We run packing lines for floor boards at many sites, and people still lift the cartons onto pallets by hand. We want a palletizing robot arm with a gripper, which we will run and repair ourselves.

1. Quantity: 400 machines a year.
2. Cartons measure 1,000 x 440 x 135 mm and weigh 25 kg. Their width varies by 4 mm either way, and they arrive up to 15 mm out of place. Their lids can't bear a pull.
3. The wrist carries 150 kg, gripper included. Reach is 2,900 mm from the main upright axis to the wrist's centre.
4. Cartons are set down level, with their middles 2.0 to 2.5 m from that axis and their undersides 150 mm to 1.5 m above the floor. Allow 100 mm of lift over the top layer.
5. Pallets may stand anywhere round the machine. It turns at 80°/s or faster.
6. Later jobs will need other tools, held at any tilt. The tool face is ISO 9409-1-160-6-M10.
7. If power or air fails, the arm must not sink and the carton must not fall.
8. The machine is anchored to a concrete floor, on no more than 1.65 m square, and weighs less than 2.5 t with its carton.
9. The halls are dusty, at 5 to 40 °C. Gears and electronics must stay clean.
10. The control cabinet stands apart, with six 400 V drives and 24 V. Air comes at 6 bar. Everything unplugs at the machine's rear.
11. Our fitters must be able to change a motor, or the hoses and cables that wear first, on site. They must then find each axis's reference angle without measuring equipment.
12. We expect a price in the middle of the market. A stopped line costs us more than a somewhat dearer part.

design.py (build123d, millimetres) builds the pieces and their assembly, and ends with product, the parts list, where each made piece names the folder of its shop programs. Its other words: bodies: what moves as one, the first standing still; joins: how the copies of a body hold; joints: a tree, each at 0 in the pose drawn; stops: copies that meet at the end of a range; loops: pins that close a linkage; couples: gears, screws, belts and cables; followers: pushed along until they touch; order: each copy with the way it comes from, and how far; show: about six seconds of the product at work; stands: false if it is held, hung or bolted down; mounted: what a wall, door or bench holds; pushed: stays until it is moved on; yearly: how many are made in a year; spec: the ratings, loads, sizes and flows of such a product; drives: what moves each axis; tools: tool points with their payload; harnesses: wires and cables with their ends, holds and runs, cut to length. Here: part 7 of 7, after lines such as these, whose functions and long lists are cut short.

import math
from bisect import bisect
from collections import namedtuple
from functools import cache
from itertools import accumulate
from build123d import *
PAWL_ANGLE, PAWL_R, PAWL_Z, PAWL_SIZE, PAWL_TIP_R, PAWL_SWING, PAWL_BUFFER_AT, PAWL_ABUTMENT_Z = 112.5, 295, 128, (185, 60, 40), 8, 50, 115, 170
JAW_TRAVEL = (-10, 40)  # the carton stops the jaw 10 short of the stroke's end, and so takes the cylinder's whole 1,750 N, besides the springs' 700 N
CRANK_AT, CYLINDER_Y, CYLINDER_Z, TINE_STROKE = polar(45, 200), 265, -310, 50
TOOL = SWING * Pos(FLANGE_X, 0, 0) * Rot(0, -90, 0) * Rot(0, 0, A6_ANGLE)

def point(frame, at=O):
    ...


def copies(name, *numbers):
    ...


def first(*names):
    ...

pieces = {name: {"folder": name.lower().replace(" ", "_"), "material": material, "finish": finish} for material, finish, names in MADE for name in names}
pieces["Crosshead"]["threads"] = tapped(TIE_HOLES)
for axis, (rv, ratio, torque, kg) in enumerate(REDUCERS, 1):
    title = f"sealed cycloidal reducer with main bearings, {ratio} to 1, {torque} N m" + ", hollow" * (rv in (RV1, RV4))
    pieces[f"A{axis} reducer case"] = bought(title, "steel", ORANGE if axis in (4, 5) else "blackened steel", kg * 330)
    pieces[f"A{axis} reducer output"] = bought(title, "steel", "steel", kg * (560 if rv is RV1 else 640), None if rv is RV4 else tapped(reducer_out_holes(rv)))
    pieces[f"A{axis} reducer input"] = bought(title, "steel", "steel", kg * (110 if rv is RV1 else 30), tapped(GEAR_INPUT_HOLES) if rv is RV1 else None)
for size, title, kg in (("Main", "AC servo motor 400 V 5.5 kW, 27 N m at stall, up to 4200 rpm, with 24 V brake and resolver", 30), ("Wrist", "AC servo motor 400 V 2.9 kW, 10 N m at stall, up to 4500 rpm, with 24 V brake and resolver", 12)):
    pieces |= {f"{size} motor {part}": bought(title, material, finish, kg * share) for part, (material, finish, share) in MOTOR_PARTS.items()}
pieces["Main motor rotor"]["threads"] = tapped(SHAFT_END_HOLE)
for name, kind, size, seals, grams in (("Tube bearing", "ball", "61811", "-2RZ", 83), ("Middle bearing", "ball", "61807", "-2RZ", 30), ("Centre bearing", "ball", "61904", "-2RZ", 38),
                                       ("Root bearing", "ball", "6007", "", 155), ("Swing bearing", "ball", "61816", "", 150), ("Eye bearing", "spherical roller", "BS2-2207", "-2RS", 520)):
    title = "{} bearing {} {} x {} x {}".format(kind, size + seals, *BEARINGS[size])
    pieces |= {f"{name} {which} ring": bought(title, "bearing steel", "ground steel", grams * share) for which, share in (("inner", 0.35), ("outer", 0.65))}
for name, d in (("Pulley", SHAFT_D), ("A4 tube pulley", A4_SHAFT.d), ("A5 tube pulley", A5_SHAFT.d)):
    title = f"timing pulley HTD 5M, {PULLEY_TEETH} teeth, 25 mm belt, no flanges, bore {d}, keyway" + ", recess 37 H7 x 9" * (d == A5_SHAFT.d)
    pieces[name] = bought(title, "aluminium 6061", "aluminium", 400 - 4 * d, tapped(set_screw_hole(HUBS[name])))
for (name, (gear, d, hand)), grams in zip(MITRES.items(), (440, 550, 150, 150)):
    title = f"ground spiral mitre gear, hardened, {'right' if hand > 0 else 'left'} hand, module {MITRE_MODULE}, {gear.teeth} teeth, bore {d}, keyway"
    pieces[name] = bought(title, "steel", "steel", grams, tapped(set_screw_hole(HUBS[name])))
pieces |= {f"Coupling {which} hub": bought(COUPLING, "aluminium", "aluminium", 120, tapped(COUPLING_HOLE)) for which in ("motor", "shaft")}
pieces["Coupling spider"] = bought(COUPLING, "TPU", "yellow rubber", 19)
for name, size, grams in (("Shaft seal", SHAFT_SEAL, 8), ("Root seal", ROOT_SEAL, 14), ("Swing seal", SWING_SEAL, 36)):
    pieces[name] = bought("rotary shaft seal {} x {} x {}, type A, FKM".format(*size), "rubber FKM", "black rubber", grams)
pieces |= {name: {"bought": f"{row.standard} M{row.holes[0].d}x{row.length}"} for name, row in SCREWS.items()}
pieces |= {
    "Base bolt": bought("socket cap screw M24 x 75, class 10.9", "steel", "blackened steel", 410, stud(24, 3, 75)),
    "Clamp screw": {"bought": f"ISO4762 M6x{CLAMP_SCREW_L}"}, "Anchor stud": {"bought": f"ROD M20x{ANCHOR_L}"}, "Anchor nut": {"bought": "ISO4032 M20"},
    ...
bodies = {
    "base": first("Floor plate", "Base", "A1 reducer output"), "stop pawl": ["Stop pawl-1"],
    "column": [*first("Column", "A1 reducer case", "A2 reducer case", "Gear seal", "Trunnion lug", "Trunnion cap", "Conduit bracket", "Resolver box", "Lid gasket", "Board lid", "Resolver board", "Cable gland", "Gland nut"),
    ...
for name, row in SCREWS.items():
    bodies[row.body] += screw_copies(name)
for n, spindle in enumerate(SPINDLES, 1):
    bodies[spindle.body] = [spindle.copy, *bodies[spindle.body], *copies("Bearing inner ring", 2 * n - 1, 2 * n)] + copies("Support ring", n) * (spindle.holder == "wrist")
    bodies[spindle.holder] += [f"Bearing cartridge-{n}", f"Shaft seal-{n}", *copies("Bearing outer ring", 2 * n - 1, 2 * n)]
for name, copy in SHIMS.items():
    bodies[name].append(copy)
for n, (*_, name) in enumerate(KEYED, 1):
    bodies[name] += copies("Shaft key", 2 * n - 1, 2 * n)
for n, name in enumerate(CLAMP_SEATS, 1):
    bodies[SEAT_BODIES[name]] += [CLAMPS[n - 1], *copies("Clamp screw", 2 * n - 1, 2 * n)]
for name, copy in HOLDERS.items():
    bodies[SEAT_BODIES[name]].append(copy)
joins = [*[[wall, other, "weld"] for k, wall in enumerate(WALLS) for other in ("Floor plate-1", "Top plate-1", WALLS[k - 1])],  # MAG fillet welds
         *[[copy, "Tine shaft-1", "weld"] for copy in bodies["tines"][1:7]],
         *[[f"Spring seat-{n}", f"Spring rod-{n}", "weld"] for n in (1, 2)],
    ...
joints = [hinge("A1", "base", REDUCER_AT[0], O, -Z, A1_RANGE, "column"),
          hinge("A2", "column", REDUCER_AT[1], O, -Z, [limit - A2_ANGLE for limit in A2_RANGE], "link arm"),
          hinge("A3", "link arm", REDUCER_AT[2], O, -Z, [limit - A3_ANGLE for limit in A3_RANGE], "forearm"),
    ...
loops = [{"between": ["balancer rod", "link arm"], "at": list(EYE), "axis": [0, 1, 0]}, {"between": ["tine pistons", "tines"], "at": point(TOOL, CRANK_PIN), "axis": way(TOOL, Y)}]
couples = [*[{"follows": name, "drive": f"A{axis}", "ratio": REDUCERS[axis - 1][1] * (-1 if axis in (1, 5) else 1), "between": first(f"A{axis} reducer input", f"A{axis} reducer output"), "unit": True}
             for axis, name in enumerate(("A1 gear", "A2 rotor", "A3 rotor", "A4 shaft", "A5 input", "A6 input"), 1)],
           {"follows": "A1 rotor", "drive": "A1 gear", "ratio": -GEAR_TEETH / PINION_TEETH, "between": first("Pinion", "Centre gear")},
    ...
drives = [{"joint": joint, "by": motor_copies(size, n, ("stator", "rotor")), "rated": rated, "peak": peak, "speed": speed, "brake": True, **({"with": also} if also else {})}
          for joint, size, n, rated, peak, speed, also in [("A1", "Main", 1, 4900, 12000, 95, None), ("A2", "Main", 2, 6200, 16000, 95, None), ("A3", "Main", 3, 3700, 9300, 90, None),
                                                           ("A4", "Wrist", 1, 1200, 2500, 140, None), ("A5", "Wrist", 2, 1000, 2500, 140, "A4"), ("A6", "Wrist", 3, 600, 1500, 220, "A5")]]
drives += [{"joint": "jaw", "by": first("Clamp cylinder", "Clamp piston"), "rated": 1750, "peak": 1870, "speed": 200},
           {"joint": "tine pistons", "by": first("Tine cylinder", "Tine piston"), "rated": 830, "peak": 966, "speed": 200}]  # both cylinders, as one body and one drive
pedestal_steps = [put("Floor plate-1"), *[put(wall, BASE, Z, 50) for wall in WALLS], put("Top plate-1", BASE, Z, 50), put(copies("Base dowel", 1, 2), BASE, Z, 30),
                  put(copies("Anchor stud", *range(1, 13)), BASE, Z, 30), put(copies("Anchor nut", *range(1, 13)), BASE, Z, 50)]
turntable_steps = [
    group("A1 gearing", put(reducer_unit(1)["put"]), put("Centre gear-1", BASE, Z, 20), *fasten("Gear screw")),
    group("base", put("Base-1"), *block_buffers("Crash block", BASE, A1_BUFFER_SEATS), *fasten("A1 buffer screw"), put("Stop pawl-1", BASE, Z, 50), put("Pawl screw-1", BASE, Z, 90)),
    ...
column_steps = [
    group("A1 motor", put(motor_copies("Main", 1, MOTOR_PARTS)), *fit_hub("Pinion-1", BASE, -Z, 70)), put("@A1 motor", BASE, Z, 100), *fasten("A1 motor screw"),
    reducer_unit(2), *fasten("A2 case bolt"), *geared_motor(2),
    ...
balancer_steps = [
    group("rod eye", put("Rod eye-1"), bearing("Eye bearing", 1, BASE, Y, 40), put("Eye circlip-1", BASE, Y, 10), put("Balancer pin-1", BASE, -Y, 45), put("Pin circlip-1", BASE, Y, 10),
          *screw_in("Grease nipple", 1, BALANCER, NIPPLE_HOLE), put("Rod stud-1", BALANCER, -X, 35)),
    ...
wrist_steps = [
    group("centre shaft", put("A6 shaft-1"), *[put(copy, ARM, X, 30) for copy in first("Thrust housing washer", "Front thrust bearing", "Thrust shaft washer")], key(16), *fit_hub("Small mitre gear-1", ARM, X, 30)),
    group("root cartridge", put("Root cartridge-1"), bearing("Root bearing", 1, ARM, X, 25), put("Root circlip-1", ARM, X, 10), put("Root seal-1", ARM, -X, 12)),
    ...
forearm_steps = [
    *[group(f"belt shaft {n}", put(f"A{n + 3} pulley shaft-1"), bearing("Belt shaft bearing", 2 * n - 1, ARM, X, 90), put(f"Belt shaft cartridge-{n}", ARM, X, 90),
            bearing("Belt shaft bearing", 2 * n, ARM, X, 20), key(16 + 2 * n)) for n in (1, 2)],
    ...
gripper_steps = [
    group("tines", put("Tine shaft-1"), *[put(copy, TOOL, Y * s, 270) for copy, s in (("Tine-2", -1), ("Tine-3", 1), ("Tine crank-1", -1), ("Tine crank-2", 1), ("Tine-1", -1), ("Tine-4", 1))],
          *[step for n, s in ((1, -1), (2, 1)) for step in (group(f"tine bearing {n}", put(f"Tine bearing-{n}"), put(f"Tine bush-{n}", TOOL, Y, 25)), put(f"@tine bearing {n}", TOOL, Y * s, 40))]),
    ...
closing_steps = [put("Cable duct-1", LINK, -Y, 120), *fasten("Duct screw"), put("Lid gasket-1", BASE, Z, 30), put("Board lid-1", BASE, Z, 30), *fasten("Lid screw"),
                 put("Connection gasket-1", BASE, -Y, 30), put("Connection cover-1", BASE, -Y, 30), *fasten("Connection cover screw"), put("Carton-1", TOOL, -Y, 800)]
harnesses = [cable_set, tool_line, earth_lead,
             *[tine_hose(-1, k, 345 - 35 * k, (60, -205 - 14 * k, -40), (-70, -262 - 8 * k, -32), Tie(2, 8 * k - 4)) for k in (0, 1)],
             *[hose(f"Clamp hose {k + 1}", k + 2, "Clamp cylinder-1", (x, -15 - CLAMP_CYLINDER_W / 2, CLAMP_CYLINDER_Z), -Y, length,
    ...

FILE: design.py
product = {
    "name": "Six-axis palletizing robot on a pedestal, with carton gripper",
    "yearly": 400,
    "pieces": pieces, "bodies": bodies, "joins": joins, "joints": joints, "loops": loops, "couples": couples, "drives": drives, "harnesses": harnesses,
    "stops": [{"joint": "jaw", "at": end, "between": first("Clamp piston", "Clamp cylinder")} for end in JAW_TRAVEL]
             + [{"joint": "tine pistons", "at": end, "between": first("Tine piston", "Tine cylinder")} for end in (0, TINE_STROKE)]
             + [{"joint": "stop pawl", "at": s * PAWL_SWING, "between": ["Stop pawl-1", f"Crash block-{n}"]} for n, s in ((1, -1), (2, 1))],
    "followers": [{"joint": "stop pawl", "between": first("Stop pawl", "Column"), "pushed": True}],
    "tools": [{"on": "Tool flange-1", "at": point(TOOL), "payload_kg": 150}],  # the 150 kg include the gripper's 63, and don't come on top of them
    "order": [*pedestal_steps, *turntable_steps, *column_steps, *balancer_steps, *wrist_steps, *forearm_steps, *gripper_steps, *closing_steps],
    "show": [{"move": {"A2": -22, "A3": 20, "A5": 2}, "seconds": 0.8},
             {"move": {"A1": -95, "A4": 12, "A6": 95}, "seconds": 1.5},
             {"move": {"A2": 1, "A3": 44, "A4": 0, "A5": -45}, "seconds": 1},
             {"move": {"tine pistons": TINE_STROKE}, "seconds": 0.4},
             {"move": {"A2": 4, "A5": -48}, "seconds": 0.3},
             {"move": {"jaw": JAW_TRAVEL[1]}, "seconds": 0.3},
             {"move": {"jaw": 0, "tine pistons": 0}, "seconds": 0.5},
             {"move": {"A1": 0, "A2": 0, "A3": 0, "A5": 0, "A6": 0}, "seconds": 1.7}],
    "stands": False, "mounted": ["Floor plate-1", *copies("Anchor stud", *range(1, 13))],  # the studs are bonded 170 deep in the concrete, and drawn only above it
    "spec": {"grams": 2050000},
}
